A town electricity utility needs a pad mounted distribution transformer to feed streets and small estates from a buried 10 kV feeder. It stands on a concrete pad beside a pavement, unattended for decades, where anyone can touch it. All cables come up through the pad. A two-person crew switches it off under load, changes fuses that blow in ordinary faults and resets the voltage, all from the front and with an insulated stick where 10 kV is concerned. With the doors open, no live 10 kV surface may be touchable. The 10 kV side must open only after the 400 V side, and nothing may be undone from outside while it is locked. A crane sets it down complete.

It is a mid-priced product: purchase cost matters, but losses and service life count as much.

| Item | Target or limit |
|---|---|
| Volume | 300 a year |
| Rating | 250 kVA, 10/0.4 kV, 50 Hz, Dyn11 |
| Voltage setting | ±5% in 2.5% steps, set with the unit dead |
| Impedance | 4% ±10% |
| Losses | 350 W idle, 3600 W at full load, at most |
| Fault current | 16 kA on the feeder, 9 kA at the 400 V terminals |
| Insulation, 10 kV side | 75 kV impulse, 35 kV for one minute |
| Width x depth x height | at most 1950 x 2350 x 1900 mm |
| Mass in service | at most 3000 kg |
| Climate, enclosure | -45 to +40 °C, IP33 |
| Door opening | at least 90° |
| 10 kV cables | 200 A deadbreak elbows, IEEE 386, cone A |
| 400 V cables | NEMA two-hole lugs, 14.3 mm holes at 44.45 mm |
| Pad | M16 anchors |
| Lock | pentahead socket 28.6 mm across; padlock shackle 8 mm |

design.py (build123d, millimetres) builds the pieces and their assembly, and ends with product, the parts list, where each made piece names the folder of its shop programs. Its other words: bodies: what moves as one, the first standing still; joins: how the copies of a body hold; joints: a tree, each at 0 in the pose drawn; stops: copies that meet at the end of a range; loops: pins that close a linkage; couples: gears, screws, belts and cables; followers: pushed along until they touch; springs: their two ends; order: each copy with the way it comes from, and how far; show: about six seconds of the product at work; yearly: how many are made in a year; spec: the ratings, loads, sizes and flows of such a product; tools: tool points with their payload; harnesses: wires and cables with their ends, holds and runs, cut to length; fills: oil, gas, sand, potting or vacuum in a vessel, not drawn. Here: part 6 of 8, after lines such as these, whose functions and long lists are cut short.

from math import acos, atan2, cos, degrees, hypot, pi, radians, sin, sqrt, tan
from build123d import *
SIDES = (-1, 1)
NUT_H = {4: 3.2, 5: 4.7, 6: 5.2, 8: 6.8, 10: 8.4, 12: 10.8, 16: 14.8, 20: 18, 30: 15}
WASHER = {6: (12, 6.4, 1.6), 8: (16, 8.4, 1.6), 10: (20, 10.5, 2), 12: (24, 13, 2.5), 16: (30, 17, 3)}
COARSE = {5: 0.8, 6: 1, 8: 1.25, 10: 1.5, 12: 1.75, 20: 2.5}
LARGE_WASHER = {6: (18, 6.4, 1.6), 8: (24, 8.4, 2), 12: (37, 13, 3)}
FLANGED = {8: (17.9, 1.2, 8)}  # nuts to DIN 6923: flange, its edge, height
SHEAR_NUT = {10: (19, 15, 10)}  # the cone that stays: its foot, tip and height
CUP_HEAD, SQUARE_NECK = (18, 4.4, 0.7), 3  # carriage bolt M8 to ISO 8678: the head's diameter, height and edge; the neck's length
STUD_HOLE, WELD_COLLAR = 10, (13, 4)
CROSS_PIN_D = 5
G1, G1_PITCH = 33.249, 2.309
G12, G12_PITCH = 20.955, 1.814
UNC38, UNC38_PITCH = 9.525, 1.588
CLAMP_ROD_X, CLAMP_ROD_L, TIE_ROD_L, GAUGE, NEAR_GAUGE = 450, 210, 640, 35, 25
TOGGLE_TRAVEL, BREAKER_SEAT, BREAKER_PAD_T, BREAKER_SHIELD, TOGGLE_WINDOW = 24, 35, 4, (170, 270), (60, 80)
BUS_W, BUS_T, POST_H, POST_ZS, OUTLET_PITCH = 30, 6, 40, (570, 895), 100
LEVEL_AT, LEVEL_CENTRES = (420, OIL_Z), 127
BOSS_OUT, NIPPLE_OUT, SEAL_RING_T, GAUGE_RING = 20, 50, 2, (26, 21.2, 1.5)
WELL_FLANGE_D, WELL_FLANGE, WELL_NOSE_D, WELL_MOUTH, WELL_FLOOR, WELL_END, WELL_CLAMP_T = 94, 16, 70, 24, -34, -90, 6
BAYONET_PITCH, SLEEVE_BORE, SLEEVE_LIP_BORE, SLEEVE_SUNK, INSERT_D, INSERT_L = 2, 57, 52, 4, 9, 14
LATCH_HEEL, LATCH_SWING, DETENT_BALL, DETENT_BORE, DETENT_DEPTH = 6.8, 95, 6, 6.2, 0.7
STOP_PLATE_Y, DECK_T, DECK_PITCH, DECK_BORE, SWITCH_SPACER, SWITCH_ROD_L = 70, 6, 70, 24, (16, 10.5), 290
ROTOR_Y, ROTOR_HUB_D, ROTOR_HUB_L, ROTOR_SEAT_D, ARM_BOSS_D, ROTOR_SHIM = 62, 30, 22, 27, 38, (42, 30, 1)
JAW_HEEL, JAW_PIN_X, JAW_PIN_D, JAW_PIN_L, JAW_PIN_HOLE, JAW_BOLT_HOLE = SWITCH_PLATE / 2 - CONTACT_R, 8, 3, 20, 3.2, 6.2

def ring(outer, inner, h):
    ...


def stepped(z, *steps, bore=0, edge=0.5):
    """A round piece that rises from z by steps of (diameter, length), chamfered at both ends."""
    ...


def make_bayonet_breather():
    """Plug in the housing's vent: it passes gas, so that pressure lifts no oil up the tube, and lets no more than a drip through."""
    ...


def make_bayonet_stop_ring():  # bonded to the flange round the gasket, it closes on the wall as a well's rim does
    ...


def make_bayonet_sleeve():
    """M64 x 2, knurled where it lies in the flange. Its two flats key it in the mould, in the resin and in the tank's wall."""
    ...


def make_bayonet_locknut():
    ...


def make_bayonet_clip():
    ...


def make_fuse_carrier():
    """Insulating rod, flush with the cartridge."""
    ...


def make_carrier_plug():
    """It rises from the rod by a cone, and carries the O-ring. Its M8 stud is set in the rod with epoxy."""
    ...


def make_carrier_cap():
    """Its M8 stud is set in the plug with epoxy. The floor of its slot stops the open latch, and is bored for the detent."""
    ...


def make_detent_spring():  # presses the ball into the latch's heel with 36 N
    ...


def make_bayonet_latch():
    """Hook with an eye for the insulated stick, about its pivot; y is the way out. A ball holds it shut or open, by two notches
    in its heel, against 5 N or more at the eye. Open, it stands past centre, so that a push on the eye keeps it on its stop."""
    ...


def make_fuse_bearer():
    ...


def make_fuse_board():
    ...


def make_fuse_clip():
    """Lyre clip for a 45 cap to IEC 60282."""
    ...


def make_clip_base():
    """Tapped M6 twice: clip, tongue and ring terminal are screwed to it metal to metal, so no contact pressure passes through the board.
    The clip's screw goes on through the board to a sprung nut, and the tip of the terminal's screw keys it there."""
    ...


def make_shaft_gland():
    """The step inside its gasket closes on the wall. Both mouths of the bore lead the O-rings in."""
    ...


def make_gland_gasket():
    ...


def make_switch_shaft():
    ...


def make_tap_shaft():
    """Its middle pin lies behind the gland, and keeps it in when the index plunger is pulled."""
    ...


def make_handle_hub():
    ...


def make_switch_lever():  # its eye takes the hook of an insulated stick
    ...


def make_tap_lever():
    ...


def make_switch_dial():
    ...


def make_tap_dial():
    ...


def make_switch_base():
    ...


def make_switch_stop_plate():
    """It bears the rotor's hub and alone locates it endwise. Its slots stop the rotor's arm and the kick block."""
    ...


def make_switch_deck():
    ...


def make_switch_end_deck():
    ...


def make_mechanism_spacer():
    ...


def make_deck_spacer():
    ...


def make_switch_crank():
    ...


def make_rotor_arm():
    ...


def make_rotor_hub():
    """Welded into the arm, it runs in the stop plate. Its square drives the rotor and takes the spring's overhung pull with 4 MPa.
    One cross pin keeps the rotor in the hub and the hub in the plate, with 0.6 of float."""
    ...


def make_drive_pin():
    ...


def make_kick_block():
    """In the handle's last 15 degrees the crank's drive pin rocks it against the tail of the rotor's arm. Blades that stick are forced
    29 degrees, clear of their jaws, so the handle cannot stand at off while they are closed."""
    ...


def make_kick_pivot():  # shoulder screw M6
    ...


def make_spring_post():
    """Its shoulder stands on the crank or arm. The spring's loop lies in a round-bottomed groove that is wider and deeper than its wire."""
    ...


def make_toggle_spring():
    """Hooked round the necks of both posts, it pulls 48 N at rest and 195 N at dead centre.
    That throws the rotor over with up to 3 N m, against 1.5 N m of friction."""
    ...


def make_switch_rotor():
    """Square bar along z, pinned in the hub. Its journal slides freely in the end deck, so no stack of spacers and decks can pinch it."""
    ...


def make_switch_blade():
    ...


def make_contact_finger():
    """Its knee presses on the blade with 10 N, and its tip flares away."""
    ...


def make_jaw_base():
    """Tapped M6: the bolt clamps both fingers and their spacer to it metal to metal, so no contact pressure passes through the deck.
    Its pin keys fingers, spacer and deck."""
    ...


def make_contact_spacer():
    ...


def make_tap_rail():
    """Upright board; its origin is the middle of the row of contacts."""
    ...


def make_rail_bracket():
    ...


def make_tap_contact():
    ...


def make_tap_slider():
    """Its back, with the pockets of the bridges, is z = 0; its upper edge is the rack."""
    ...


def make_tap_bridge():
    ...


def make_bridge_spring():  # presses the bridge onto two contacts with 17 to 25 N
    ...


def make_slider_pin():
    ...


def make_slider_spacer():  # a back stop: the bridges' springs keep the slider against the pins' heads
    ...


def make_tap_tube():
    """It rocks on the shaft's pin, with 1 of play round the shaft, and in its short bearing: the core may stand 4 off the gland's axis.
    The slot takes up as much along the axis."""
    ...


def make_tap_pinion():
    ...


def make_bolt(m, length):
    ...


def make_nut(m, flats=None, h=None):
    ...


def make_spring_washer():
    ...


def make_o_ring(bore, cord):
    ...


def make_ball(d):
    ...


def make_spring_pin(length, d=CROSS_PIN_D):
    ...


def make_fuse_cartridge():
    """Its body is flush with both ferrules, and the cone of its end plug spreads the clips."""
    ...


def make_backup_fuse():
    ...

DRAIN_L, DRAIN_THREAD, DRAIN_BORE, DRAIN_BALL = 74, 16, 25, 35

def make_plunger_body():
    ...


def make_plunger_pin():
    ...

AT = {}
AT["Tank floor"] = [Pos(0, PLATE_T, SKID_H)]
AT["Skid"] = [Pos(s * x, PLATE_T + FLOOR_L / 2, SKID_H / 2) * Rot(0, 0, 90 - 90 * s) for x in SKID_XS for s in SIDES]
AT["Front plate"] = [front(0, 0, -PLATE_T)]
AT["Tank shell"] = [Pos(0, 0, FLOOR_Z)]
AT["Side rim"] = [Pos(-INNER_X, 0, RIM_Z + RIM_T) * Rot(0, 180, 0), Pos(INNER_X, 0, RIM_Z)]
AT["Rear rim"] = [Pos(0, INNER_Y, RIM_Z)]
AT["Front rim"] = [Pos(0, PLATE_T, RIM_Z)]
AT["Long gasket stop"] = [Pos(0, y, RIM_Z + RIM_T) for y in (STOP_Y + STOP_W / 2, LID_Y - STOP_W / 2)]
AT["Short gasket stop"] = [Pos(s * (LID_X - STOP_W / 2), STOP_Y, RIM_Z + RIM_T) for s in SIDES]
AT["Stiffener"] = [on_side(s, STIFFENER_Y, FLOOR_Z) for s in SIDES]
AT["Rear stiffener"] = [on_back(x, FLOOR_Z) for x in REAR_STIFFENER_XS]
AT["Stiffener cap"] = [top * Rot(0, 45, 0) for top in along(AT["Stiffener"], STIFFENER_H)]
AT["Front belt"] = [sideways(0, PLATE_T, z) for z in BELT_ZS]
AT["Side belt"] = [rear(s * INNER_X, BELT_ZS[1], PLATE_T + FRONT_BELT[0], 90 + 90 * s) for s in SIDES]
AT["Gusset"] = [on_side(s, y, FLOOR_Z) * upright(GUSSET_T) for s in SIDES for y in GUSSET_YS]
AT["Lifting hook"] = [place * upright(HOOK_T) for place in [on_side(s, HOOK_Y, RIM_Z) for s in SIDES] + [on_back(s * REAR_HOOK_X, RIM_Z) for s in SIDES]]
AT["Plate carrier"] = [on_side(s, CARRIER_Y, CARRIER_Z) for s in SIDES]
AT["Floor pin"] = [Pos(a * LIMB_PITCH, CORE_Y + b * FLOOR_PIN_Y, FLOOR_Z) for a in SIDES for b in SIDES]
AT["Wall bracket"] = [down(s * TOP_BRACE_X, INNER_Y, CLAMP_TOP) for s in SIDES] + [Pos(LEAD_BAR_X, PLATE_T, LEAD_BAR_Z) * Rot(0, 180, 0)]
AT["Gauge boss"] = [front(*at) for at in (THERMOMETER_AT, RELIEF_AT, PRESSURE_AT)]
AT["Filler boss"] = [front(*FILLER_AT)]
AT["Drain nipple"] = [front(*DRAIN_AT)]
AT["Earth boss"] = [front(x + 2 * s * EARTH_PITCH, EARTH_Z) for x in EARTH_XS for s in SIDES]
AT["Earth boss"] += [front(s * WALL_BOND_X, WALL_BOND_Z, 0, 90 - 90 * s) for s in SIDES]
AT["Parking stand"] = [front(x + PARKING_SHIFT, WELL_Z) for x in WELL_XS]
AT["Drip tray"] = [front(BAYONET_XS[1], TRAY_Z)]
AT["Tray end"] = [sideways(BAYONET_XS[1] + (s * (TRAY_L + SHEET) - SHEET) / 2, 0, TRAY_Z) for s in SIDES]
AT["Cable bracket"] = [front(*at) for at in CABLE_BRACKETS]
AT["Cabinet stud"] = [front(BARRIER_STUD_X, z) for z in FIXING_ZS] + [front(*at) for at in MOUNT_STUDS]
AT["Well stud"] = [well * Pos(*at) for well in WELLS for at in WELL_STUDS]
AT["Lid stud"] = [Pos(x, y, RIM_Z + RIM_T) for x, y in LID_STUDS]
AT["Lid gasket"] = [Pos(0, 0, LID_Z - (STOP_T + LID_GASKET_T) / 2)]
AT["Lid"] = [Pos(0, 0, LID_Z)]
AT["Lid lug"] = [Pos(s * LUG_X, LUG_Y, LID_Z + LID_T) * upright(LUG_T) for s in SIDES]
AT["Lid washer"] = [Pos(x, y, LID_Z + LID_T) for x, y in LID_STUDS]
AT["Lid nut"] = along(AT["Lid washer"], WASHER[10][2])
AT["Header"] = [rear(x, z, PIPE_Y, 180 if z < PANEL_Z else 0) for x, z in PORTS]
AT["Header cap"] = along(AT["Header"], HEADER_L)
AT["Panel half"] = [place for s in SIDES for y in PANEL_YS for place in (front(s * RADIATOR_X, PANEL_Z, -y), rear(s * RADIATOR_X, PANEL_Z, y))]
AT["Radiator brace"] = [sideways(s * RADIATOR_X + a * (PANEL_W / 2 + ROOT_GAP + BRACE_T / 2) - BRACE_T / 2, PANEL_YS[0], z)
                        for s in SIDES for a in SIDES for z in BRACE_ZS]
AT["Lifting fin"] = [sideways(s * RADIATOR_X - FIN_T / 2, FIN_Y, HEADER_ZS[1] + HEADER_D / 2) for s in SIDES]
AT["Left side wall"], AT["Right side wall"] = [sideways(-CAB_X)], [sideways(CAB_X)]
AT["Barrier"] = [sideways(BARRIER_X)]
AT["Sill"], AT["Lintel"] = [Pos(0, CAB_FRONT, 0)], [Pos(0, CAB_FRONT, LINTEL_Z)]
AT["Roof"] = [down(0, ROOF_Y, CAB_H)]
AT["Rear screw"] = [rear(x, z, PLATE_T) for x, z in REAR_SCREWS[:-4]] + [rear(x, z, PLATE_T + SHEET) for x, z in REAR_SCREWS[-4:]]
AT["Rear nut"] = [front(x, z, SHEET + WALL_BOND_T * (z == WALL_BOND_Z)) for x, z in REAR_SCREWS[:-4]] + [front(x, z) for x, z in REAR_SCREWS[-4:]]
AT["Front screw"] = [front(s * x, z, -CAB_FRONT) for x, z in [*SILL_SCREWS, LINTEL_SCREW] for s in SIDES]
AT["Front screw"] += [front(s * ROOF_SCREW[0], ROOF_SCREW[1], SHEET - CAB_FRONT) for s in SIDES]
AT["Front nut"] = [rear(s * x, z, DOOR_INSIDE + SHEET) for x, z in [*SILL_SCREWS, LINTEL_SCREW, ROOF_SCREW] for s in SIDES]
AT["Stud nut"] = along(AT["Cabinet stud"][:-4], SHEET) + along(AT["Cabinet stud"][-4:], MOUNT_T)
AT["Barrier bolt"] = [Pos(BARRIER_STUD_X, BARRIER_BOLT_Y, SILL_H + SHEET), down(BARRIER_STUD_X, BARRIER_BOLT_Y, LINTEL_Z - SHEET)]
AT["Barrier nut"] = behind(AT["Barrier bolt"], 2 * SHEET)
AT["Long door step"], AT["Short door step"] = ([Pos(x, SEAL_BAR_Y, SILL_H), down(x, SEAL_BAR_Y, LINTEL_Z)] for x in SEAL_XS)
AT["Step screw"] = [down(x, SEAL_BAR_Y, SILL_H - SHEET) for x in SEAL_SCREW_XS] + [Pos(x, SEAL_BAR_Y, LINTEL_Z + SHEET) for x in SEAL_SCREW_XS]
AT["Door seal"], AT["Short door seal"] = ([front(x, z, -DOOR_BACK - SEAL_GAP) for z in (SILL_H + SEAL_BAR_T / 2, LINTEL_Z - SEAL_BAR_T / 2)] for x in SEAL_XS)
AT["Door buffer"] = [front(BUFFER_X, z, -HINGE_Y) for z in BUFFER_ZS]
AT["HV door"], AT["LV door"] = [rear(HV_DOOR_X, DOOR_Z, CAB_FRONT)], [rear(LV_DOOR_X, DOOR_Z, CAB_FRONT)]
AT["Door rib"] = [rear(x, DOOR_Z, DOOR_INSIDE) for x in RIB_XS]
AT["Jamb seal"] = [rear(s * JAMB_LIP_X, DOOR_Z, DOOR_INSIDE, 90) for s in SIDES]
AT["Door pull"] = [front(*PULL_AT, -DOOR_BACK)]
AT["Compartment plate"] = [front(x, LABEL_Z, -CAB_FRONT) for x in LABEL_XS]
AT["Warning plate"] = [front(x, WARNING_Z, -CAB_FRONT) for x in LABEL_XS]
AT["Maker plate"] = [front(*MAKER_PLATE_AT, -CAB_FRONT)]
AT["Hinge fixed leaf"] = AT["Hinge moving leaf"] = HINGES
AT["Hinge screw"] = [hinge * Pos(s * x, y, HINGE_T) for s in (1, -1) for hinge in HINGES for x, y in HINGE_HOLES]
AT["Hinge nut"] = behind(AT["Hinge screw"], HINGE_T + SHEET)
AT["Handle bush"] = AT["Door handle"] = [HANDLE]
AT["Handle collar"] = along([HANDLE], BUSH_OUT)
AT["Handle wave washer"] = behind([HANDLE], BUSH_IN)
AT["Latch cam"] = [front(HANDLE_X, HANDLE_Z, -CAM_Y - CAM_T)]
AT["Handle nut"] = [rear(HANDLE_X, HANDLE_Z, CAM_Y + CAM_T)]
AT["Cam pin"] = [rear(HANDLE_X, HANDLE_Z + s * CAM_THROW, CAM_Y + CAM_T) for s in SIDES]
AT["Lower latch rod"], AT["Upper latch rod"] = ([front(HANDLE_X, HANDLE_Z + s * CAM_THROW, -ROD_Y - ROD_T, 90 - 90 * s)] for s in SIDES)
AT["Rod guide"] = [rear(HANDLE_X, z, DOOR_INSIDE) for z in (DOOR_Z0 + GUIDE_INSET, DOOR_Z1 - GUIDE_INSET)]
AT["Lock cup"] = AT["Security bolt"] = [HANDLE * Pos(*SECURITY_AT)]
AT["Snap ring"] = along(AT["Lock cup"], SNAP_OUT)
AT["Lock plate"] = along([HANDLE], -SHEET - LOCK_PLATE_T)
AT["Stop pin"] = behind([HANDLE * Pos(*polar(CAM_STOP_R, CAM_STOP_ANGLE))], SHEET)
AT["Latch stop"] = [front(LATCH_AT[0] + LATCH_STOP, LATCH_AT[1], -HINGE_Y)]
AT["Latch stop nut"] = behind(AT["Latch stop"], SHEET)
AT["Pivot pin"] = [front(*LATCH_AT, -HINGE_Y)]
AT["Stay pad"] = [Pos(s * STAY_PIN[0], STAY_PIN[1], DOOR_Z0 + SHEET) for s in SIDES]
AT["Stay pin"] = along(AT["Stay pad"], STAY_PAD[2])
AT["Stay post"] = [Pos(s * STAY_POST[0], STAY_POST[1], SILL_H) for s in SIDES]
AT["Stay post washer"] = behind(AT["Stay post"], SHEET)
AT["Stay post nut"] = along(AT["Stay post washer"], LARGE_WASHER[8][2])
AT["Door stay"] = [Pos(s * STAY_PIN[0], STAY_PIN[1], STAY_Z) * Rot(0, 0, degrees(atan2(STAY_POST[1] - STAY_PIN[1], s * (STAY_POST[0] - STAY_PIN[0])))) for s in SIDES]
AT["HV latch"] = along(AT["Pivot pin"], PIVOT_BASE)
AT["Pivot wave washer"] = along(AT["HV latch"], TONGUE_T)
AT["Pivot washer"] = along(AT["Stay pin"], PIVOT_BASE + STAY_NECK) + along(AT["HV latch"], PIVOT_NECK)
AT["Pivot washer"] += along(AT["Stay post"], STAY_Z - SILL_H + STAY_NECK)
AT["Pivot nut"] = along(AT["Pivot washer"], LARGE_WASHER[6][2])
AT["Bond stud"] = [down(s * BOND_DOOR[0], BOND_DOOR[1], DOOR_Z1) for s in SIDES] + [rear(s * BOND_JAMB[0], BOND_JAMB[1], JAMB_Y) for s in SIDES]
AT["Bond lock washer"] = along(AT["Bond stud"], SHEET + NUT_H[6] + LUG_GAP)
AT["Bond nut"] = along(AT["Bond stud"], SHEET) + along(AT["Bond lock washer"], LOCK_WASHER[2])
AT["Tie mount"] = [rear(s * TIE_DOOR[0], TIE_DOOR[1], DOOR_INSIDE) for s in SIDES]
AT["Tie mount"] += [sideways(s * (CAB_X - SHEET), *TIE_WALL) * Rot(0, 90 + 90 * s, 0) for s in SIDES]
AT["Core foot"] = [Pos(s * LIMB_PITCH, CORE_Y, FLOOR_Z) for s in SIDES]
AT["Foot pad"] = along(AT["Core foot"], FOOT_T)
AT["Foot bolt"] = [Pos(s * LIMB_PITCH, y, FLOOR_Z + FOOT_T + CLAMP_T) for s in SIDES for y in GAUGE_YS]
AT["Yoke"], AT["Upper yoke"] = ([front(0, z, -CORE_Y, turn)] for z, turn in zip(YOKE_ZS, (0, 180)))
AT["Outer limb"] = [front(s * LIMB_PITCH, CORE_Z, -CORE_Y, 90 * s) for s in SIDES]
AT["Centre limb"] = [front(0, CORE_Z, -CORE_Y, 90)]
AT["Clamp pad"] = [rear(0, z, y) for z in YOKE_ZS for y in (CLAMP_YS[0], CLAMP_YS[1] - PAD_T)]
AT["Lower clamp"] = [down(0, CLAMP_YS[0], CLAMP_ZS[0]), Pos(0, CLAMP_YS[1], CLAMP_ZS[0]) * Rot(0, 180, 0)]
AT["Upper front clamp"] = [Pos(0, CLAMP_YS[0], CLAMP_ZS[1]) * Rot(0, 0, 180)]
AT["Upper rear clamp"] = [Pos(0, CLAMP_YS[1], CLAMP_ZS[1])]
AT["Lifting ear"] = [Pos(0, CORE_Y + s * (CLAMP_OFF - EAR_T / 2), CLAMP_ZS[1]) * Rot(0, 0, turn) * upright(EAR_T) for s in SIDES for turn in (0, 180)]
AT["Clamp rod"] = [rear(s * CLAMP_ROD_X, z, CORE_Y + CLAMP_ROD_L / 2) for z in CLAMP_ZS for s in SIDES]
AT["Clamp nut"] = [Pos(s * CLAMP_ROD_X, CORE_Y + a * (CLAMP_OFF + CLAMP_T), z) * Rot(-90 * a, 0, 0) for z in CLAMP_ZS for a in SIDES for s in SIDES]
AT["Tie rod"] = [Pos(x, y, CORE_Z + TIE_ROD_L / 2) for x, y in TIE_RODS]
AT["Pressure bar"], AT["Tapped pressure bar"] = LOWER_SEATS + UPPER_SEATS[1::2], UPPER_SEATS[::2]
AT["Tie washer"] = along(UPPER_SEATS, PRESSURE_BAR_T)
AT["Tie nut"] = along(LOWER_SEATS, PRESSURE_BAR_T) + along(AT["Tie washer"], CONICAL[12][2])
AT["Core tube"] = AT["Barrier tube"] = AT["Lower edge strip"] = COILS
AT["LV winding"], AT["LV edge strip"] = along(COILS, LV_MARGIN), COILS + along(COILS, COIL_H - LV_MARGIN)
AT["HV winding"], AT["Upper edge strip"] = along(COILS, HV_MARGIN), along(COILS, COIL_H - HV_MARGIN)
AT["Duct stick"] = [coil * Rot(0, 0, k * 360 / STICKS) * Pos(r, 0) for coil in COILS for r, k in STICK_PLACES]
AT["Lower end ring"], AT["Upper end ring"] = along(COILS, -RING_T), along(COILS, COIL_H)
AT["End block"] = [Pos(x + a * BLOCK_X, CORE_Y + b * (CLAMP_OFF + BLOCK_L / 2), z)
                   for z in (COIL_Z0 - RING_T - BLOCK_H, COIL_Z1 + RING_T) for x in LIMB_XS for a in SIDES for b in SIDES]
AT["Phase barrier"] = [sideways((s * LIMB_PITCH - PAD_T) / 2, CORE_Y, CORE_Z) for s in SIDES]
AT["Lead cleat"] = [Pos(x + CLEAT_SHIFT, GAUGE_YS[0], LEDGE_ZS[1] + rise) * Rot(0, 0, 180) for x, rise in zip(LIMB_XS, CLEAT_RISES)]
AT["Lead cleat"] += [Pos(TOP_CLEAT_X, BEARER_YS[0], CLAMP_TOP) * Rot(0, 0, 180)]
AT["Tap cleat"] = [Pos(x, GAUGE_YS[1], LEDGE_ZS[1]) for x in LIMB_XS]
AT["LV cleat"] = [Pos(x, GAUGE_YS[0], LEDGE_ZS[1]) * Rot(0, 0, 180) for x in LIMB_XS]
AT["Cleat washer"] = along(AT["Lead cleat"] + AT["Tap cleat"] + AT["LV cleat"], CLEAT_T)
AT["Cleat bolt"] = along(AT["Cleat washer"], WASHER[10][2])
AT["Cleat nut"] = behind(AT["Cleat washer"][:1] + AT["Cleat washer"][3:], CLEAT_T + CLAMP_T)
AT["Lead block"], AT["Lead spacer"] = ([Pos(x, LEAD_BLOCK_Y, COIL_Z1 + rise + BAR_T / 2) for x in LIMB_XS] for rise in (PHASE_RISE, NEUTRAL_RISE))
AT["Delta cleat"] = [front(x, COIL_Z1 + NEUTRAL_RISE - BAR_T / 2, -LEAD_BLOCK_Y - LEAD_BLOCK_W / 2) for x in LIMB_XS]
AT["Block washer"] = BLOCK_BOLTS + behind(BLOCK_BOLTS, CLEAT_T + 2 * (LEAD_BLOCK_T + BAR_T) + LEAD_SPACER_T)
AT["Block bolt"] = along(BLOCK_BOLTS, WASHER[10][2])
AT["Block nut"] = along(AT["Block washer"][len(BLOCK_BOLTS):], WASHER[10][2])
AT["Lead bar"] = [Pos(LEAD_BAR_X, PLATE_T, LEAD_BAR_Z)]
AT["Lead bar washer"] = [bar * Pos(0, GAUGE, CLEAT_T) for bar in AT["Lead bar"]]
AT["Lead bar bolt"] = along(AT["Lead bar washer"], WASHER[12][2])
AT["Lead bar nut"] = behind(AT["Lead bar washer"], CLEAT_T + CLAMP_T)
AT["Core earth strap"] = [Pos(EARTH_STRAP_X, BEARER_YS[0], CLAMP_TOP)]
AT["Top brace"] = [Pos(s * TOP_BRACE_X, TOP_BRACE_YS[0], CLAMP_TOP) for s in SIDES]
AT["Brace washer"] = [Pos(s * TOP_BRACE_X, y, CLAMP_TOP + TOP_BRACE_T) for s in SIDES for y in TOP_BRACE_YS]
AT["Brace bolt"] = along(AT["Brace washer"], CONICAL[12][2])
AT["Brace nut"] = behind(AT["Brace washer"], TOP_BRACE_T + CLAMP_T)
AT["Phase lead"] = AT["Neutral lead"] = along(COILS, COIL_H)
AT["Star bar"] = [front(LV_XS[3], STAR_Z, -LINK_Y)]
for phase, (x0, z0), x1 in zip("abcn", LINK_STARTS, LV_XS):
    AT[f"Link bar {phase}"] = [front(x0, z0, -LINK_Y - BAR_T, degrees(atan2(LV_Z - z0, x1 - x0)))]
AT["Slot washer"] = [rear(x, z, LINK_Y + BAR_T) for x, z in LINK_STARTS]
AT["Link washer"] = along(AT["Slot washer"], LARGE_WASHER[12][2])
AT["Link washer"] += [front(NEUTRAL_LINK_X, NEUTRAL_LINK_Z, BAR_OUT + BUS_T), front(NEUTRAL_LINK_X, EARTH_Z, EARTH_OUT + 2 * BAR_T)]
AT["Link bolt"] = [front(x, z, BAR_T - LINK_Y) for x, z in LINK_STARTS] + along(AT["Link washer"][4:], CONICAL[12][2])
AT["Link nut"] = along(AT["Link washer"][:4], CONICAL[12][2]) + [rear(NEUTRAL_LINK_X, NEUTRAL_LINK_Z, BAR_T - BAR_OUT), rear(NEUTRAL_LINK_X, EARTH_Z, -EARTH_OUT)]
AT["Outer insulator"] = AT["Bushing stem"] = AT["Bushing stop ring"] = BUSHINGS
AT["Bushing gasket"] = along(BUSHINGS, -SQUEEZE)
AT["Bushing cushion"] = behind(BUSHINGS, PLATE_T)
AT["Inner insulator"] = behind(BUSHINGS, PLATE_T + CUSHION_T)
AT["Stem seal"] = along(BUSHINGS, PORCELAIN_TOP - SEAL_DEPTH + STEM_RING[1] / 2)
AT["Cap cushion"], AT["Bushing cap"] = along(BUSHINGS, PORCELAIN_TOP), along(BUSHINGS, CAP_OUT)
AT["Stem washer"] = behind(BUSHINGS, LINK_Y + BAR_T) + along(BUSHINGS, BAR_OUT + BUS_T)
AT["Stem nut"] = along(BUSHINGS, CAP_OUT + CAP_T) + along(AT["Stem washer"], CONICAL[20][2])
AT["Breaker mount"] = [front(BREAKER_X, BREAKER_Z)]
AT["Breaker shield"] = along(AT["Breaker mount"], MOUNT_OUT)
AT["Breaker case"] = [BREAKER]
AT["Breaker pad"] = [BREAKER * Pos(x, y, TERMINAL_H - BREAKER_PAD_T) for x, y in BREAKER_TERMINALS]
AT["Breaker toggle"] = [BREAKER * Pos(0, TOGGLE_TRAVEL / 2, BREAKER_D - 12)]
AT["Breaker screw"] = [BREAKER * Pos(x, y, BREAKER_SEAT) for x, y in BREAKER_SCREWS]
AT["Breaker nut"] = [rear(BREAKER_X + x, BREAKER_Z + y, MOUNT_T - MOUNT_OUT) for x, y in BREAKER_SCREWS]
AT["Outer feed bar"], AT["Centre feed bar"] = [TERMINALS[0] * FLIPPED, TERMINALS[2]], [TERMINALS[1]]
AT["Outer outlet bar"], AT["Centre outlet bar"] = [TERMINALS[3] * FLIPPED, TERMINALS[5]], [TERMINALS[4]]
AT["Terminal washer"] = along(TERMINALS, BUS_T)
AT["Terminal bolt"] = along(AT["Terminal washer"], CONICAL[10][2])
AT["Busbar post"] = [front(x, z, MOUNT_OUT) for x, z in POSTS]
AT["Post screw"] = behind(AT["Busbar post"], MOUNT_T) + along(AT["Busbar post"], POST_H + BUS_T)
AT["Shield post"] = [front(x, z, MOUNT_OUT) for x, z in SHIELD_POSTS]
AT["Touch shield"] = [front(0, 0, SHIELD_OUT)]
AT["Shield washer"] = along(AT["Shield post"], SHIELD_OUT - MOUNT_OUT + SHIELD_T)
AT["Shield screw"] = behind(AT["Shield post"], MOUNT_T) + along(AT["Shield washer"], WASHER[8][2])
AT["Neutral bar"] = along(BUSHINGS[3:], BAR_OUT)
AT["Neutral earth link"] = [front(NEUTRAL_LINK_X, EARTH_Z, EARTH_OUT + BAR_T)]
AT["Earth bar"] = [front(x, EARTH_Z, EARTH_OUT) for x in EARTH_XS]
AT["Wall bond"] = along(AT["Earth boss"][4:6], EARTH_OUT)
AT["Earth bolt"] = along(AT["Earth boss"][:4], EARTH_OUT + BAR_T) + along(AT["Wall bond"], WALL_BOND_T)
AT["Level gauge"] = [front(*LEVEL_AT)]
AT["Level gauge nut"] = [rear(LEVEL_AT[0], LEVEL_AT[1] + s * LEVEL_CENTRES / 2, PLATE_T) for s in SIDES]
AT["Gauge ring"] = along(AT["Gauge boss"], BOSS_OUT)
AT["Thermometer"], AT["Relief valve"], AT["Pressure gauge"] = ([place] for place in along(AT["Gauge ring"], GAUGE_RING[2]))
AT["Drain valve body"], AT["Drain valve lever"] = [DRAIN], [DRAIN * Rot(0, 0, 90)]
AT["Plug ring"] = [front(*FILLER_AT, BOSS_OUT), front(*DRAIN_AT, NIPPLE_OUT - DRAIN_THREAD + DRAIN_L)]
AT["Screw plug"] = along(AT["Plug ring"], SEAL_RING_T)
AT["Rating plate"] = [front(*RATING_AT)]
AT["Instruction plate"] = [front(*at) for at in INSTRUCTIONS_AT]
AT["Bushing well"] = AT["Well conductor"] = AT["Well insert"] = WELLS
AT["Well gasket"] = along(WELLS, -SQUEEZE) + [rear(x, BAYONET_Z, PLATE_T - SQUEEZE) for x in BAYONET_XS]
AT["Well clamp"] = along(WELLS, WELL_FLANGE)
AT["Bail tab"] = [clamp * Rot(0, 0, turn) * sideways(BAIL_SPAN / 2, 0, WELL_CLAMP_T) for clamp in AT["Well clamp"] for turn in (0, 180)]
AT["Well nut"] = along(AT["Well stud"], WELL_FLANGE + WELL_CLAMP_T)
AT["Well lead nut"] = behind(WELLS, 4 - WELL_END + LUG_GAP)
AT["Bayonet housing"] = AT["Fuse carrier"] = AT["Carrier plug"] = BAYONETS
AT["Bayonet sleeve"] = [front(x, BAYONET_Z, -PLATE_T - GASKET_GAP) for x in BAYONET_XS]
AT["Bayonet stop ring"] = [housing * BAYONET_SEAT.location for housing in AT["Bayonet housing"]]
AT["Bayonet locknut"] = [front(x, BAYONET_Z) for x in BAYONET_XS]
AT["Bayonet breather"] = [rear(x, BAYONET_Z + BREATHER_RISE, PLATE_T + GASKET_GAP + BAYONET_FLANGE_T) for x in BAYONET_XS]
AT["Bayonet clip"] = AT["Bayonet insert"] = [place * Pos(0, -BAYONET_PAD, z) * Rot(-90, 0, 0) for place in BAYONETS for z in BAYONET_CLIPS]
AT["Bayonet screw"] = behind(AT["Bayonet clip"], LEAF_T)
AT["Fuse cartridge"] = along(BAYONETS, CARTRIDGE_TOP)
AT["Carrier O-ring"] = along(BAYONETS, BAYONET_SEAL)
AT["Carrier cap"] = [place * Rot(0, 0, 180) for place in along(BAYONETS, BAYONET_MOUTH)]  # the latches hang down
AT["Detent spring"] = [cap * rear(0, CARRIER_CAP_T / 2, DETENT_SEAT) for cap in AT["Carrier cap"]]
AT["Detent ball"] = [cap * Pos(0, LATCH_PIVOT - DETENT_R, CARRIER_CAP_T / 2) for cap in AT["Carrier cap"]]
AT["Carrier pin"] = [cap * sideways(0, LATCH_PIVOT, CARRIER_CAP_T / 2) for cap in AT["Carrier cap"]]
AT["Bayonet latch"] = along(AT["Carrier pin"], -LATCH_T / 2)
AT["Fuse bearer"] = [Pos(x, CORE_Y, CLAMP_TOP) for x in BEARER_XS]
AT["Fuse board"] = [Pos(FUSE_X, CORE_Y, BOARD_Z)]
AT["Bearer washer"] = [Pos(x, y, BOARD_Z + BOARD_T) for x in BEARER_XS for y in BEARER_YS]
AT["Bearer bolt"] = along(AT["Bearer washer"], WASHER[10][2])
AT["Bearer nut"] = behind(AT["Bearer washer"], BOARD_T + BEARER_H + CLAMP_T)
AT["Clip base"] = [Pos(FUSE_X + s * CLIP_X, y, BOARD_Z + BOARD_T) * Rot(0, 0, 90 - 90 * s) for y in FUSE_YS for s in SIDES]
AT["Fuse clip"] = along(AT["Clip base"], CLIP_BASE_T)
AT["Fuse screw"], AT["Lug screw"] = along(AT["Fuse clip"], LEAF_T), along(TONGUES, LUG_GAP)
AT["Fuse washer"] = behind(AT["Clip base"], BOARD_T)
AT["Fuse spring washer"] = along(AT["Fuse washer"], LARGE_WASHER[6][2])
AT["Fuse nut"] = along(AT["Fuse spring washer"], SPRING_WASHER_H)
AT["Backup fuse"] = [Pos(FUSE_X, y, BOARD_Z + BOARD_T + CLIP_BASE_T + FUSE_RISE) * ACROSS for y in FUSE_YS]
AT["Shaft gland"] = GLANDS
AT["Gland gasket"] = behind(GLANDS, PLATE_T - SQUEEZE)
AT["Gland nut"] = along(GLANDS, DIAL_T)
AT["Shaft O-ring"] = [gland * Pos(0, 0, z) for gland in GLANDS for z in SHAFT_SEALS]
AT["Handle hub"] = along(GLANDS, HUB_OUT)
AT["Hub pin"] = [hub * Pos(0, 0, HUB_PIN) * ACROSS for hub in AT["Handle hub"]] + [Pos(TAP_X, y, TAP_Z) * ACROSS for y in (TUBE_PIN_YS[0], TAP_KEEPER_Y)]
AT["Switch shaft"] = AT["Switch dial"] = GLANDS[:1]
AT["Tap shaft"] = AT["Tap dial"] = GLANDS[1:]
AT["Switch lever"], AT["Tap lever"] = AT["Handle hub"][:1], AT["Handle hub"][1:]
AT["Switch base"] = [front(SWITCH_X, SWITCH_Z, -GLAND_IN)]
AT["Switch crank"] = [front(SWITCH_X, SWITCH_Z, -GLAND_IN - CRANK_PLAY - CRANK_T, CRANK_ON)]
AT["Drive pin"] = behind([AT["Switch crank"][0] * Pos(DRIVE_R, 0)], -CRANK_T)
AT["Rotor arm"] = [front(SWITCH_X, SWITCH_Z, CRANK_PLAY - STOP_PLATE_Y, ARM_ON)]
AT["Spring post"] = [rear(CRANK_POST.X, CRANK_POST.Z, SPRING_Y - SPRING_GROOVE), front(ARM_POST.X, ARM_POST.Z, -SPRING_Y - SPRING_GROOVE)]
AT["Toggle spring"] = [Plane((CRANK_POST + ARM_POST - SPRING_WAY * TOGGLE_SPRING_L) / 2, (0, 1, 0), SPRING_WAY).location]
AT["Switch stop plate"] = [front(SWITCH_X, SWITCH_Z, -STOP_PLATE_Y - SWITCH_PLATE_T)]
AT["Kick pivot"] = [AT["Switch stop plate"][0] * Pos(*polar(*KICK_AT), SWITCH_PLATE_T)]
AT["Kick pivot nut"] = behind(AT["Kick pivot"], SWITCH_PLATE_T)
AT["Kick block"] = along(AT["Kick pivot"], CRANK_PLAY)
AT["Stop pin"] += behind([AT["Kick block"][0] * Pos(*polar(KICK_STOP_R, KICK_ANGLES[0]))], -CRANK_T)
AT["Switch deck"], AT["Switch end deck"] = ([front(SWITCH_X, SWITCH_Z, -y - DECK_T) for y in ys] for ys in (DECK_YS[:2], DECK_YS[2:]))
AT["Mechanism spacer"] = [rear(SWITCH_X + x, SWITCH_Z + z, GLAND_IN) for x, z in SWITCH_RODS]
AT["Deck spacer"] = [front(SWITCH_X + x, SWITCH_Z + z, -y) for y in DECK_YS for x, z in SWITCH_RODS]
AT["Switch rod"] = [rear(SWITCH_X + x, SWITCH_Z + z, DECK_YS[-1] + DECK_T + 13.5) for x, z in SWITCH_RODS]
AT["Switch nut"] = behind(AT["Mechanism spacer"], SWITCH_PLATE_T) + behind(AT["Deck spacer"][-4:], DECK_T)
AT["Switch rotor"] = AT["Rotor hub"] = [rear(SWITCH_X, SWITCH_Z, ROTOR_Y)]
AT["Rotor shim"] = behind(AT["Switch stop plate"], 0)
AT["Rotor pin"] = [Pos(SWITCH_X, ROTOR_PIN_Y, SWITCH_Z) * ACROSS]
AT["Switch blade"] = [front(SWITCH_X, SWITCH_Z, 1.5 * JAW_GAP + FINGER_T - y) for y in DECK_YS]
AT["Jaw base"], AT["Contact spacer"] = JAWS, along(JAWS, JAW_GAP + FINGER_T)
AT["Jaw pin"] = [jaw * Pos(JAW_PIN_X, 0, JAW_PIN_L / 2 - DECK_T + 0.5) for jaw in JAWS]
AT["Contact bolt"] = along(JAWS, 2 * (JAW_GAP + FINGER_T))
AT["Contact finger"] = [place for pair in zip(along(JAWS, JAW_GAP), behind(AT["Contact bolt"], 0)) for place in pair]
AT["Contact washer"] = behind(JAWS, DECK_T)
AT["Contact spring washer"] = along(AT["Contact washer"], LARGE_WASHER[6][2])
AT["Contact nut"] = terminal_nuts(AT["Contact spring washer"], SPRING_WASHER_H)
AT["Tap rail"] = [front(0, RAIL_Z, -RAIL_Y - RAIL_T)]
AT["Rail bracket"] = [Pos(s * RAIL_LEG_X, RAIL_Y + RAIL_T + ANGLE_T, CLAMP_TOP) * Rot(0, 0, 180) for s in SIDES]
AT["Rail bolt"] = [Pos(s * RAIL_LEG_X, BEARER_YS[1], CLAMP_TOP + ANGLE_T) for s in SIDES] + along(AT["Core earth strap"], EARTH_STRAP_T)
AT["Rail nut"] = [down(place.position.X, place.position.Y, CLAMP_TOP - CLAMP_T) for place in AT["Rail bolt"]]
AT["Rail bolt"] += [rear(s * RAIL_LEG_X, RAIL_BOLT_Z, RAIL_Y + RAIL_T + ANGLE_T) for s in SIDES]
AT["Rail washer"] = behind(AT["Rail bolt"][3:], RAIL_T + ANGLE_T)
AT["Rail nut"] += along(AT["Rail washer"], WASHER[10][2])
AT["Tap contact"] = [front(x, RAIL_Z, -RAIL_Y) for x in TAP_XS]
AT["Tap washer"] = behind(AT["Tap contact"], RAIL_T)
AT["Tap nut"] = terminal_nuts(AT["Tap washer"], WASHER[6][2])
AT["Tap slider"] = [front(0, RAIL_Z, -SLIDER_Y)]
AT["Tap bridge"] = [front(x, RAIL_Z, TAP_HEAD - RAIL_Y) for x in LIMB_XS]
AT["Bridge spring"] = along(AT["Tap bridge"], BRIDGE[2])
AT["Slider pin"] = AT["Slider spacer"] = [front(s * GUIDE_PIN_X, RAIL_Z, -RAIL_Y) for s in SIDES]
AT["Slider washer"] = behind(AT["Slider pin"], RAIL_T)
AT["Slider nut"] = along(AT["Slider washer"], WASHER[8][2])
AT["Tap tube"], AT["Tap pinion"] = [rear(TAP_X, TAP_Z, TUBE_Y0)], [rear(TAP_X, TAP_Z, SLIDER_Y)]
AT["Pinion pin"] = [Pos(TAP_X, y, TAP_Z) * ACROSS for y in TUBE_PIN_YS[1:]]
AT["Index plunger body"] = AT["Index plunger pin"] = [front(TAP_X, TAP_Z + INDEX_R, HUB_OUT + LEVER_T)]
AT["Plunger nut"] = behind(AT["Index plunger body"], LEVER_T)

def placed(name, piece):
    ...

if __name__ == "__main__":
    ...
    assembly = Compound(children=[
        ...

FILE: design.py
        *placed("Bayonet sleeve", make_bayonet_sleeve()),  # Bayonet sleeve
        *placed("Bayonet stop ring", make_bayonet_stop_ring()),  # Bayonet stop ring
        *placed("Bayonet insert", ring(INSERT_D, 6, INSERT_L)),  # Bayonet insert
        *placed("Bayonet locknut", make_bayonet_locknut()),  # Bayonet locknut
        *placed("Bayonet breather", make_bayonet_breather()),  # Bayonet breather
        *placed("Bayonet clip", make_bayonet_clip()),  # Bayonet clip
        *placed("Bayonet screw", make_bolt(6, 12)),  # Bayonet screw
        *placed("Fuse carrier", make_fuse_carrier()),  # Fuse carrier
        *placed("Carrier plug", make_carrier_plug()),  # Carrier plug
        *placed("Fuse cartridge", make_fuse_cartridge()),  # Fuse cartridge
        *placed("Carrier O-ring", make_o_ring(18, 3)),  # Carrier O-ring
        *placed("Carrier cap", make_carrier_cap()),  # Carrier cap
        *placed("Detent spring", make_detent_spring()),  # Detent spring
        *placed("Detent ball", make_ball(DETENT_BALL)),  # Detent ball
        *placed("Bayonet latch", make_bayonet_latch()),  # Bayonet latch
        *placed("Carrier pin", make_spring_pin(28)),  # Carrier pin
        *placed("Fuse bearer", make_fuse_bearer()),  # Fuse bearer
        *placed("Fuse board", make_fuse_board()),  # Fuse board
        *placed("Bearer washer", ring(*WASHER[10])),  # Bearer washer
        *placed("Bearer bolt", make_bolt(10, 90)),  # Bearer bolt
        *placed("Bearer nut", make_nut(10)),  # Bearer nut
        *placed("Clip base", make_clip_base()),  # Clip base
        *placed("Fuse clip", make_fuse_clip()),  # Fuse clip
        *placed("Fuse screw", make_bolt(6, 30)),  # Fuse screw
        *placed("Lug screw", make_bolt(6, 12)),  # Lug screw
        *placed("Fuse washer", ring(*LARGE_WASHER[6])),  # Fuse washer
        *placed("Fuse spring washer", make_spring_washer()),  # Fuse spring washer
        *placed("Fuse nut", make_nut(6)),  # Fuse nut
        *placed("Backup fuse", make_backup_fuse()),  # Backup fuse
        *placed("Shaft gland", make_shaft_gland()),  # Shaft gland
        *placed("Gland gasket", make_gland_gasket()),  # Gland gasket
        *placed("Gland nut", make_nut(30)),  # Gland nut
        *placed("Shaft O-ring", make_o_ring(12, 2.5)),  # Shaft O-ring
        *placed("Handle hub", make_handle_hub()),  # Handle hub
        *placed("Hub pin", make_spring_pin(28)),  # Hub pin
        *placed("Switch shaft", make_switch_shaft()),  # Switch shaft
        *placed("Switch dial", make_switch_dial()),  # Switch dial
        *placed("Switch lever", make_switch_lever()),  # Switch lever
        *placed("Switch base", make_switch_base()),  # Switch base
        *placed("Switch crank", make_switch_crank()),  # Switch crank
        *placed("Drive pin", make_drive_pin()),  # Drive pin
        *placed("Rotor arm", make_rotor_arm()),  # Rotor arm
        *placed("Rotor hub", make_rotor_hub()),  # Rotor hub
        *placed("Rotor shim", ring(*ROTOR_SHIM)),  # Rotor shim
        *placed("Rotor pin", make_spring_pin(40)),  # Rotor pin
        *placed("Spring post", make_spring_post()),  # Spring post
        *placed("Toggle spring", make_toggle_spring()),  # Toggle spring
        *placed("Switch stop plate", make_switch_stop_plate()),  # Switch stop plate
        *placed("Kick block", make_kick_block()),  # Kick block
        *placed("Kick pivot", make_kick_pivot()),  # Kick pivot
        *placed("Kick pivot nut", make_nut(6)),  # Kick pivot nut
        *placed("Switch deck", make_switch_deck()),  # Switch deck
        *placed("Switch end deck", make_switch_end_deck()),  # Switch end deck
        *placed("Mechanism spacer", make_mechanism_spacer()),  # Mechanism spacer
        *placed("Deck spacer", make_deck_spacer()),  # Deck spacer
        *placed("Switch rod", stepped(-SWITCH_ROD_L, (10, SWITCH_ROD_L))),  # Switch rod
        *placed("Switch nut", make_nut(10)),  # Switch nut
        *placed("Switch rotor", make_switch_rotor()),  # Switch rotor
        *placed("Switch blade", make_switch_blade()),  # Switch blade
        *placed("Jaw base", make_jaw_base()),  # Jaw base
        *placed("Jaw pin", make_spring_pin(JAW_PIN_L, JAW_PIN_D)),  # Jaw pin
        *placed("Contact spacer", make_contact_spacer()),  # Contact spacer
        *placed("Contact finger", make_contact_finger()),  # Contact finger
        *placed("Contact bolt", make_bolt(6, 35)),  # Contact bolt
        *placed("Contact washer", ring(*LARGE_WASHER[6])),  # Contact washer
        *placed("Contact spring washer", make_spring_washer()),  # Contact spring washer
        *placed("Contact nut", make_nut(6)),  # Contact nut
        *placed("Tap shaft", make_tap_shaft()),  # Tap shaft
        *placed("Tap dial", make_tap_dial()),  # Tap dial
        *placed("Tap lever", make_tap_lever()),  # Tap lever
        *placed("Tap rail", make_tap_rail()),  # Tap rail
        *placed("Rail bracket", make_rail_bracket()),  # Rail bracket
        *placed("Rail bolt", make_bolt(10, 35)),  # Rail bolt
        *placed("Rail washer", ring(*WASHER[10])),  # Rail washer
        *placed("Rail nut", make_nut(10)),  # Rail nut
        *placed("Tap contact", make_tap_contact()),  # Tap contact
        *placed("Tap washer", ring(*WASHER[6])),  # Tap washer
        *placed("Tap nut", make_nut(6)),  # Tap nut
        *placed("Tap slider", make_tap_slider()),  # Tap slider
        *placed("Tap bridge", make_tap_bridge()),  # Tap bridge
        *placed("Bridge spring", make_bridge_spring()),  # Bridge spring
        *placed("Slider pin", make_slider_pin()),  # Slider pin
        *placed("Slider spacer", make_slider_spacer()),  # Slider spacer
        *placed("Slider washer", ring(*WASHER[8])),  # Slider washer
        *placed("Slider nut", make_nut(8)),  # Slider nut
        *placed("Tap tube", make_tap_tube()),  # Tap tube
        *placed("Tap pinion", make_tap_pinion()),  # Tap pinion
        *placed("Pinion pin", make_spring_pin(40)),  # Pinion pin
        *placed("Index plunger body", make_plunger_body()),  # Index plunger body
        *placed("Plunger nut", make_nut(12, h=6)),  # Plunger nut
        *placed("Index plunger pin", make_plunger_pin()),  # Index plunger pin
    ])


# ---------------------------------------------------------------- pieces

def made(material, finish, names, **more):
    return {name: {"folder": name.lower().replace(" ", "_"), "material": material, "finish": finish, **more} for name in names}


def standard(name, **more):
    return {"bought": name, **more}


def stainless(name):
    return standard(name, material="stainless steel 304", finish="stainless steel")


def brass(name):
    return standard(name, material="brass", finish="brass")


def thread(male, d, pitch, z0, z1, y=0):
    return {"male": male, "d": d, "pitch": pitch, "from": [0, y, z0], "to": [0, y, z1]}


def unit(name, material, finish, grams, *threads):
    return standard(name, material=material, finish=finish, grams=grams, **({"threads": list(threads)} if threads else {}))


def weld_stud(size, d, pitch, length, plain=2):
    return unit(f"weld stud {size}, ISO 13918, steel 4.8", "mild steel S235", "copper plated steel", round(d * d * length / 190), thread(True, d, pitch, plain, length))


def carriage_bolt(length, grams):
    return unit(f"carriage bolt M8 x {length}, short square neck, ISO 8678, A2-70", "stainless steel 304", "stainless steel", grams,
                thread(True, 8, COARSE[8], -SQUARE_NECK, -length))


def conical(m, grams):
    return unit(f"conical spring washer DIN 6796 M{m}", "spring steel", "zinc steel", grams)


def large_washer(m, grams):
    outer, _, t = LARGE_WASHER[m]
    return unit(f"large washer ISO7093 M{m}, {outer} x {t}", "stainless steel 304", "stainless steel", grams)


def spring_pin(length, d=CROSS_PIN_D):
    return unit(f"slotted spring pin ISO 8752 {d} x {length}, heavy duty", "spring steel", "blackened steel", round(d * d * length / 250, 1))


GREEN = "#357434 paint"
HINGE = "butt hinge 80 x 50 x 2.5, stainless steel, 3 screws a leaf"
MAIN_BREAKER = "LV main breaker, moulded case 140 x 255, 3-pole 500 A 690 V 50 kA"
DRAIN_VALVE = "ball valve G1, female, lever, DN 25, 30 bar"
PLUNGER = "index plunger M12x1.5, pin 6, travel 6, no rest position"
DRAIN_THREADS = [{"male": False, "d": G1, "pitch": G1_PITCH, "from": [s * DRAIN_L / 2, 0, 0], "to": [s * (DRAIN_L / 2 - DRAIN_THREAD), 0, 0]} for s in SIDES]

# Screws and nuts under oil are tightened again after drying, and set with an oil-proof thread lock.
pieces = {
    **made("mild steel S235", GREEN, ["Tank floor", "Skid", "Front plate", "Tank shell", "Side rim", "Rear rim", "Front rim", "Long gasket stop",
           "Short gasket stop", "Stiffener", "Rear stiffener", "Front belt", "Side belt", "Stiffener cap", "Gusset", "Lifting hook", "Plate carrier",
           "Floor pin", "Wall bracket", "Gauge boss", "Filler boss", "Drain nipple", "Drip tray", "Lid", "Lid lug",
           "Header", "Header cap", "Radiator brace", "Lifting fin", "Cable bracket", "Handle bush", "Door handle", "Handle collar",
           "Lock cup", "Lock plate", "Stay pad", "Tray end"]),
    **made("stainless steel 304", "stainless steel", ["Earth boss", "Parking stand", "Cam pin", "Security bolt", "Stop pin", "Pivot pin", "Stay pin", "Stay post",
           "Rating plate", "Instruction plate", "Well clamp", "Bail tab", "Bayonet latch", "Shaft gland", "Switch dial", "Switch base", "Switch stop plate", "Kick pivot",
           "Tap dial"]),
    **made("rubber NBR", "black rubber", ["Lid gasket", "Bushing gasket", "Well gasket", "Gland gasket"]),
    **made("vulcanised fibre", "#8a3b2a", ["Bushing stop ring", "Bayonet stop ring", "Cap cushion"]),
    **made("foam", "black rubber", ["Door seal", "Short door seal", "Jamb seal"]),
    **made("PC V0", "clear", ["Touch shield"]),
    **made("steel DC01", GREEN, ["Panel half", "Left side wall", "Right side wall", "Barrier", "Sill", "Lintel", "Roof", "HV door", "LV door",
           "Door rib", "Door pull", "Rod guide"]),
    **made("aluminium 5052-H32", "#dccfa6 paint", ["Compartment plate", "Warning plate", "Maker plate"]),
    **made("mild steel S235", "zinc steel", ["Latch cam", "Lower latch rod", "Upper latch rod", "Door stay", "HV latch", "Breaker mount",
           "Long door step", "Short door step"]),
    **made("mild steel S235", "light grey paint", ["Core foot", "Lower clamp", "Upper front clamp", "Upper rear clamp", "Lifting ear", "Pressure bar",
           "Tapped pressure bar", "Top brace", "Rail bracket"]),
    **made("pressboard", "#c9a36a", ["Foot pad", "Clamp pad", "Phase barrier", "Bushing cushion"]),
    **made("grain-oriented electrical steel", "#70757a", ["Yoke", "Upper yoke", "Outer limb", "Centre limb"]),
    **made("insulation winding", "#c9a36a", ["Core tube", "Barrier tube", "LV edge strip", "Lower edge strip", "Upper edge strip"]),
    **made("copper winding", "copper", ["LV winding", "HV winding"]),
    **made("laminated pressboard", "#c9a36a", ["Duct stick", "Lower end ring", "Upper end ring", "Lead block", "Lead spacer", "Delta cleat"]),
    **made("densified wood", "beech", ["End block", "Lead cleat", "Tap cleat", "LV cleat", "Lead bar", "Fuse bearer"]),
    **made("copper ETP", "copper", ["Core earth strap", "Phase lead", "Neutral lead", "Star bar", "Link bar a", "Link bar b", "Link bar c",
           "Link bar n", "Bushing stem", "Well conductor"]),
    **made("porcelain", "#5a2d1a", ["Outer insulator", "Inner insulator"]),
    **made("brass C360", "brass", ["Bushing cap", "Bayonet sleeve", "Carrier plug", "Carrier cap", "Clip base", "Jaw base", "Contact spacer",
           "Tap contact", "Slider pin", "Slider spacer"]),
    **made("G10 laminate", "#b9c49a plastic", ["Breaker shield", "Shield post", "Bayonet locknut", "Bayonet breather", "Fuse carrier", "Switch deck",
           "Switch end deck", "Mechanism spacer", "Deck spacer", "Switch rotor", "Tap tube"]),
    **made("copper ETP", "tin", ["Outer feed bar", "Centre feed bar", "Outer outlet bar", "Centre outlet bar", "Neutral bar", "Neutral earth link",
           "Earth bar", "Wall bond"]),
    **made("cast epoxy", "#7a3322 plastic", ["Bushing well", "Bayonet housing"]),
    **made("phosphor bronze", "silver", ["Bayonet clip", "Fuse clip", "Contact finger"], flexible=True),
    **made("phenolic laminate", "#6b4226 plastic", ["Fuse board", "Tap rail", "Tap slider", "Tap pinion"]),
    **made("mild steel S235", "red paint", ["Handle hub", "Switch lever", "Tap lever"]),
    **made("mild steel S235", "nickel", ["Switch shaft", "Switch crank", "Drive pin", "Rotor arm", "Rotor hub", "Spring post", "Kick block", "Tap shaft"]),
    **made("spring steel", "steel", ["Toggle spring", "Bridge spring"]),
    **made("stainless spring steel 301", "stainless steel", ["Detent spring"]),
    **made("copper ETP", "silver", ["Switch blade", "Tap bridge"]),
    "Cabinet stud": weld_stud("M8 x 20", 8, 1.25, 20),
    "Well stud": weld_stud("3/8-16 x 32", UNC38, UNC38_PITCH, 32, WELD_COLLAR[1] + 1),
    "Lid stud": weld_stud("M10 x 30", 10, 1.5, 30),
    "Lid washer": stainless("ISO7089 M10"),
    "Lid nut": unit("conical shear nut M10, A2", "stainless steel 304", "stainless steel", 12, thread(False, 10, COARSE[10], 0, SHEAR_NUT[10][2])),
    "Rear screw": carriage_bolt(20, 12),
    **dict.fromkeys(("Rear nut", "Front nut", "Stud nut"), unit("serrated flange nut M8, A2, DIN 6923", "stainless steel 304", "stainless steel", 7.9,
                                                                thread(False, 8, COARSE[8], 0, FLANGED[8][2]))),
    "Front screw": carriage_bolt(16, 11),
    "Barrier bolt": stainless("ISO4017 M8x16"),
    "Barrier nut": stainless("ISO4032 M8"),
    "Step screw": stainless("ISO4762 M6x8"),
    "Door buffer": unit("self-adhesive rubber buffer 20 x 25", "rubber EPDM", "black rubber", 9),
    "Hinge fixed leaf": unit(HINGE, "stainless steel 304", "stainless steel", 62),
    "Hinge moving leaf": unit(HINGE, "stainless steel 304", "stainless steel", 43),
    "Hinge screw": unit("countersunk one-way security screw M4 x 10, A2", "stainless steel 304", "stainless steel", 1.2, thread(True, 4, 0.7, -2.5, -10)),
    "Hinge nut": stainless("ISO4032 M4"),
    "Handle wave washer": standard("DIN137 M12"),
    "Snap ring": unit("round wire snap ring DIN 7993 B32, in a bore 32, wire 2.5", "stainless spring steel 301", "stainless steel", 3.4),
    "Handle nut": stainless("ISO7040 M12"),
    "Latch stop": stainless("ISO4762 M5x10"),
    "Latch stop nut": stainless("ISO4032 M5"),
    "Stay post washer": large_washer(8, 6.2),
    "Stay post nut": stainless("ISO4032 M8"),
    "Pivot wave washer": standard("DIN137 M8"),
    "Pivot washer": large_washer(6, 2.8),
    "Pivot nut": stainless("ISO7040 M6"),
    "Bond stud": standard("STUD M6x16"),
    "Bond lock washer": unit("serrated lock washer DIN 6798 A M6", "stainless steel 304", "stainless steel", 0.4),
    "Bond nut": brass("ISO4032 M6"),
    "Tie mount": unit("self-adhesive cable tie mount 28 x 28", "PA6", "white plastic", 2),
    "Foot bolt": standard("ISO4017 M12x20"),
    "Clamp rod": standard(f"ROD M16x{CLAMP_ROD_L}"),
    "Clamp nut": standard("ISO4032 M16"),
    "Tie rod": standard(f"ROD M12x{TIE_ROD_L}", material="steel, class 8.8"),
    "Tie washer": conical(12, 12),
    "Tie nut": standard("ISO4032 M12"),
    "Cleat washer": standard("ISO7089 M10"),
    "Cleat bolt": standard("ISO4017 M10x40"),
    "Cleat nut": standard("ISO4032 M10"),
    "Block washer": standard("ISO7089 M10"),
    "Block bolt": standard("ISO4017 M10x110"),
    "Block nut": standard("ISO4032 M10"),
    "Lead bar washer": standard("ISO7089 M12"),
    "Lead bar bolt": standard("ISO4017 M12x40"),
    "Lead bar nut": standard("ISO4032 M12"),
    "Brace washer": conical(12, 12),
    "Brace bolt": standard("ISO4017 M12x30"),
    "Brace nut": standard("ISO4032 M12"),
    "Slot washer": large_washer(12, 22),
    "Link washer": conical(12, 12),
    "Link bolt": standard("ISO4017 M12x30"),
    "Link nut": standard("ISO4032 M12"),
    "Stem washer": unit("disc spring DIN 2093 A, 40 x 20.4 x 2.25", "stainless spring steel 301", "stainless steel", 16.5),
    "Stem nut": brass("ISO4032 M20"),
    "Stem seal": standard("ORING 19x5", material="rubber NBR"),
    "Breaker case": unit(MAIN_BREAKER, "BMC", "dark grey plastic", 3500),
    "Breaker pad": unit(MAIN_BREAKER, "silver-plated copper", "silver", 27, thread(False, 10, 1.5, BREAKER_PAD_T, 0)),
    "Breaker toggle": unit(MAIN_BREAKER, "BMC", "black plastic", 15),
    "Breaker screw": standard("ISO4762 M5x50"),
    "Breaker nut": standard("ISO4032 M5"),
    "Terminal washer": conical(10, 6.5),
    "Terminal bolt": standard("ISO4017 M10x20"),
    "Busbar post": unit("busbar insulator 40 high M8", "BMC with brass inserts", "red plastic", 80, thread(False, 8, 1.25, 0, 14), thread(False, 8, 1.25, POST_H, POST_H - 14)),
    "Post screw": standard("ISO4017 M8x16"),
    "Shield washer": stainless("ISO7089 M8"),
    "Shield screw": stainless("ISO7380 M8x20"),
    "Earth bolt": stainless("ISO4017 M12x20"),
    "Level gauge": unit("oil level gauge 127 mm centres, M12", "aluminium and clear pa6", "black", 149, *[thread(True, 12, 1.75, 0, -21, s * LEVEL_CENTRES / 2) for s in SIDES]),
    "Level gauge nut": standard("ISO4032 M12"),
    "Gauge ring": unit("flat sealing ring DIN 7603 21 x 26 x 1.5, copper", "copper", "copper", 2.4),
    "Thermometer": unit("oil thermometer 100, 0 to 120 C with drag needle, G1/2", "stainless steel 304", "stainless steel", 450, thread(True, G12, G12_PITCH, 0, -14)),
    "Pressure gauge": unit("pressure and vacuum gauge 80, -100 to 100 kPa, back entry G1/2", "stainless steel 304", "stainless steel", 300, thread(True, G12, G12_PITCH, 0, -14)),
    "Relief valve": unit("pressure and vacuum relief valve, +35 and -20 kPa, with pull ring, G1/2", "brass", "brass", 160, thread(True, G12, G12_PITCH, 0, -14)),
    "Drain valve body": unit(DRAIN_VALVE, "brass", "nickel", 420, *DRAIN_THREADS),
    "Drain valve lever": unit(DRAIN_VALVE, "steel", "red", 120),
    "Plug ring": unit("flat sealing ring DIN 7603 33 x 39 x 2, copper", "copper", "copper", 6),
    "Screw plug": unit("screw plug DIN908 G1, steel, hexagon socket 17", "mild steel S235", "zinc steel", 130, thread(True, G1, G1_PITCH, -SEAL_RING_T, -16)),
    "Well insert": unit("bushing insert 15 kV 200 A, IEEE 386", "epoxy and EPDM", "grey plastic", 600, thread(False, UNC38, UNC38_PITCH, WELL_FLOOR, WELL_FLOOR + 22)),
    "Well nut": unit("hexagon nut 3/8-16", "stainless steel 304", "stainless steel", 7, thread(False, UNC38, UNC38_PITCH, 0, 8.3)),
    "Well lead nut": brass("ISO4032 M10"),
    "Bayonet insert": unit("knurled insert for casting in, M6, 9 x 14", "brass", "brass", 4, thread(False, 6, COARSE[6], 0, INSERT_L)),
    "Bayonet screw": brass("ISO4017 M6x12"),
    "Fuse cartridge": unit("bayonet fuse cartridge 15.5 kV 25 A", "brass and fibre", "brass", 110, thread(True, 10, 1.5, 0, 15)),
    "Carrier O-ring": standard("ORING 18x3", material="rubber NBR"),
    "Detent ball": standard(f"BALL {DETENT_BALL}", material="stainless steel 440C", finish="stainless steel"),
    "Carrier pin": spring_pin(28),
    "Bearer washer": standard("ISO7089 M10"),
    "Bearer bolt": standard("ISO4017 M10x90"),
    "Bearer nut": standard("ISO4032 M10"),
    "Fuse screw": brass("ISO4017 M6x30"),
    "Lug screw": brass("ISO4017 M6x12"),
    "Fuse washer": large_washer(6, 2.8),

    "Fuse spring washer": conical(6, 1.4),
    "Fuse nut": brass("ISO4032 M6"),
    "Backup fuse": unit("oil-tight current-limiting fuse 12 kV 50 A, 292", "glass epoxy, sand and copper", "#d8cfb0 plastic", 1500),
    "Gland nut": brass("ISO4035 M30x1.5"),
    "Shaft O-ring": standard("ORING 12x2.5", material="rubber NBR"),
    "Hub pin": spring_pin(28),
    "Rotor shim": unit("shim ring 30 x 42 x 1, steel, DIN 988", "spring steel", "steel", 5.3),
    "Rotor pin": spring_pin(40),
    "Kick pivot nut": stainless("ISO4032 M6"),
    "Switch rod": unit(f"glass-epoxy threaded rod M10 x {SWITCH_ROD_L}", "pultruded GRP", "#b9c49a plastic", 42, thread(True, 10, 1.5, 0, -SWITCH_ROD_L)),
    "Switch nut": unit("glass-epoxy nut M10", "G10 laminate", "#b9c49a plastic", 2, thread(False, 10, 1.5, 0, NUT_H[10])),
    "Contact bolt": brass("ISO4017 M6x35"),
    "Jaw pin": spring_pin(JAW_PIN_L, JAW_PIN_D),
    "Contact washer": large_washer(6, 2.8),
    "Contact spring washer": conical(6, 1.4),
    "Contact nut": brass("ISO4032 M6"),
    "Rail bolt": standard("ISO4017 M10x35"),
    "Rail washer": standard("ISO7089 M10"),
    "Rail nut": standard("ISO4032 M10"),
    "Tap washer": brass("ISO7089 M6"),
    "Tap nut": brass("ISO4032 M6"),
    "Slider washer": brass("ISO7089 M8"),
    "Slider nut": brass("ISO4032 M8"),
    "Pinion pin": spring_pin(40),
    "Index plunger body": unit(PLUNGER, "zinc steel", "zinc steel", 16, thread(True, 12, 1.5, 0, -20)),
    "Plunger nut": standard("ISO4035 M12x1.5"),
    "Index plunger pin": unit(PLUNGER, "steel pin, blackened, with a pa6 knob", "black", 16),
}


# ---------------------------------------------------------------- what moves as one

def every(*names):
    return [f"{name}-{k + 1}" for name in names for k in range(len(AT[name]))]


def nth(k, *names):
    return [f"{name}-{k}" for name in names]


def share(name, k, parts):
    """The k-th (from 1) of equal shares of a piece's copies."""
    size = len(AT[name]) // parts
    return every(name)[(k - 1) * size:k * size]


def origin(copy):
    name, _, k = copy.rpartition("-")
    return AT[name][int(k) - 1].position
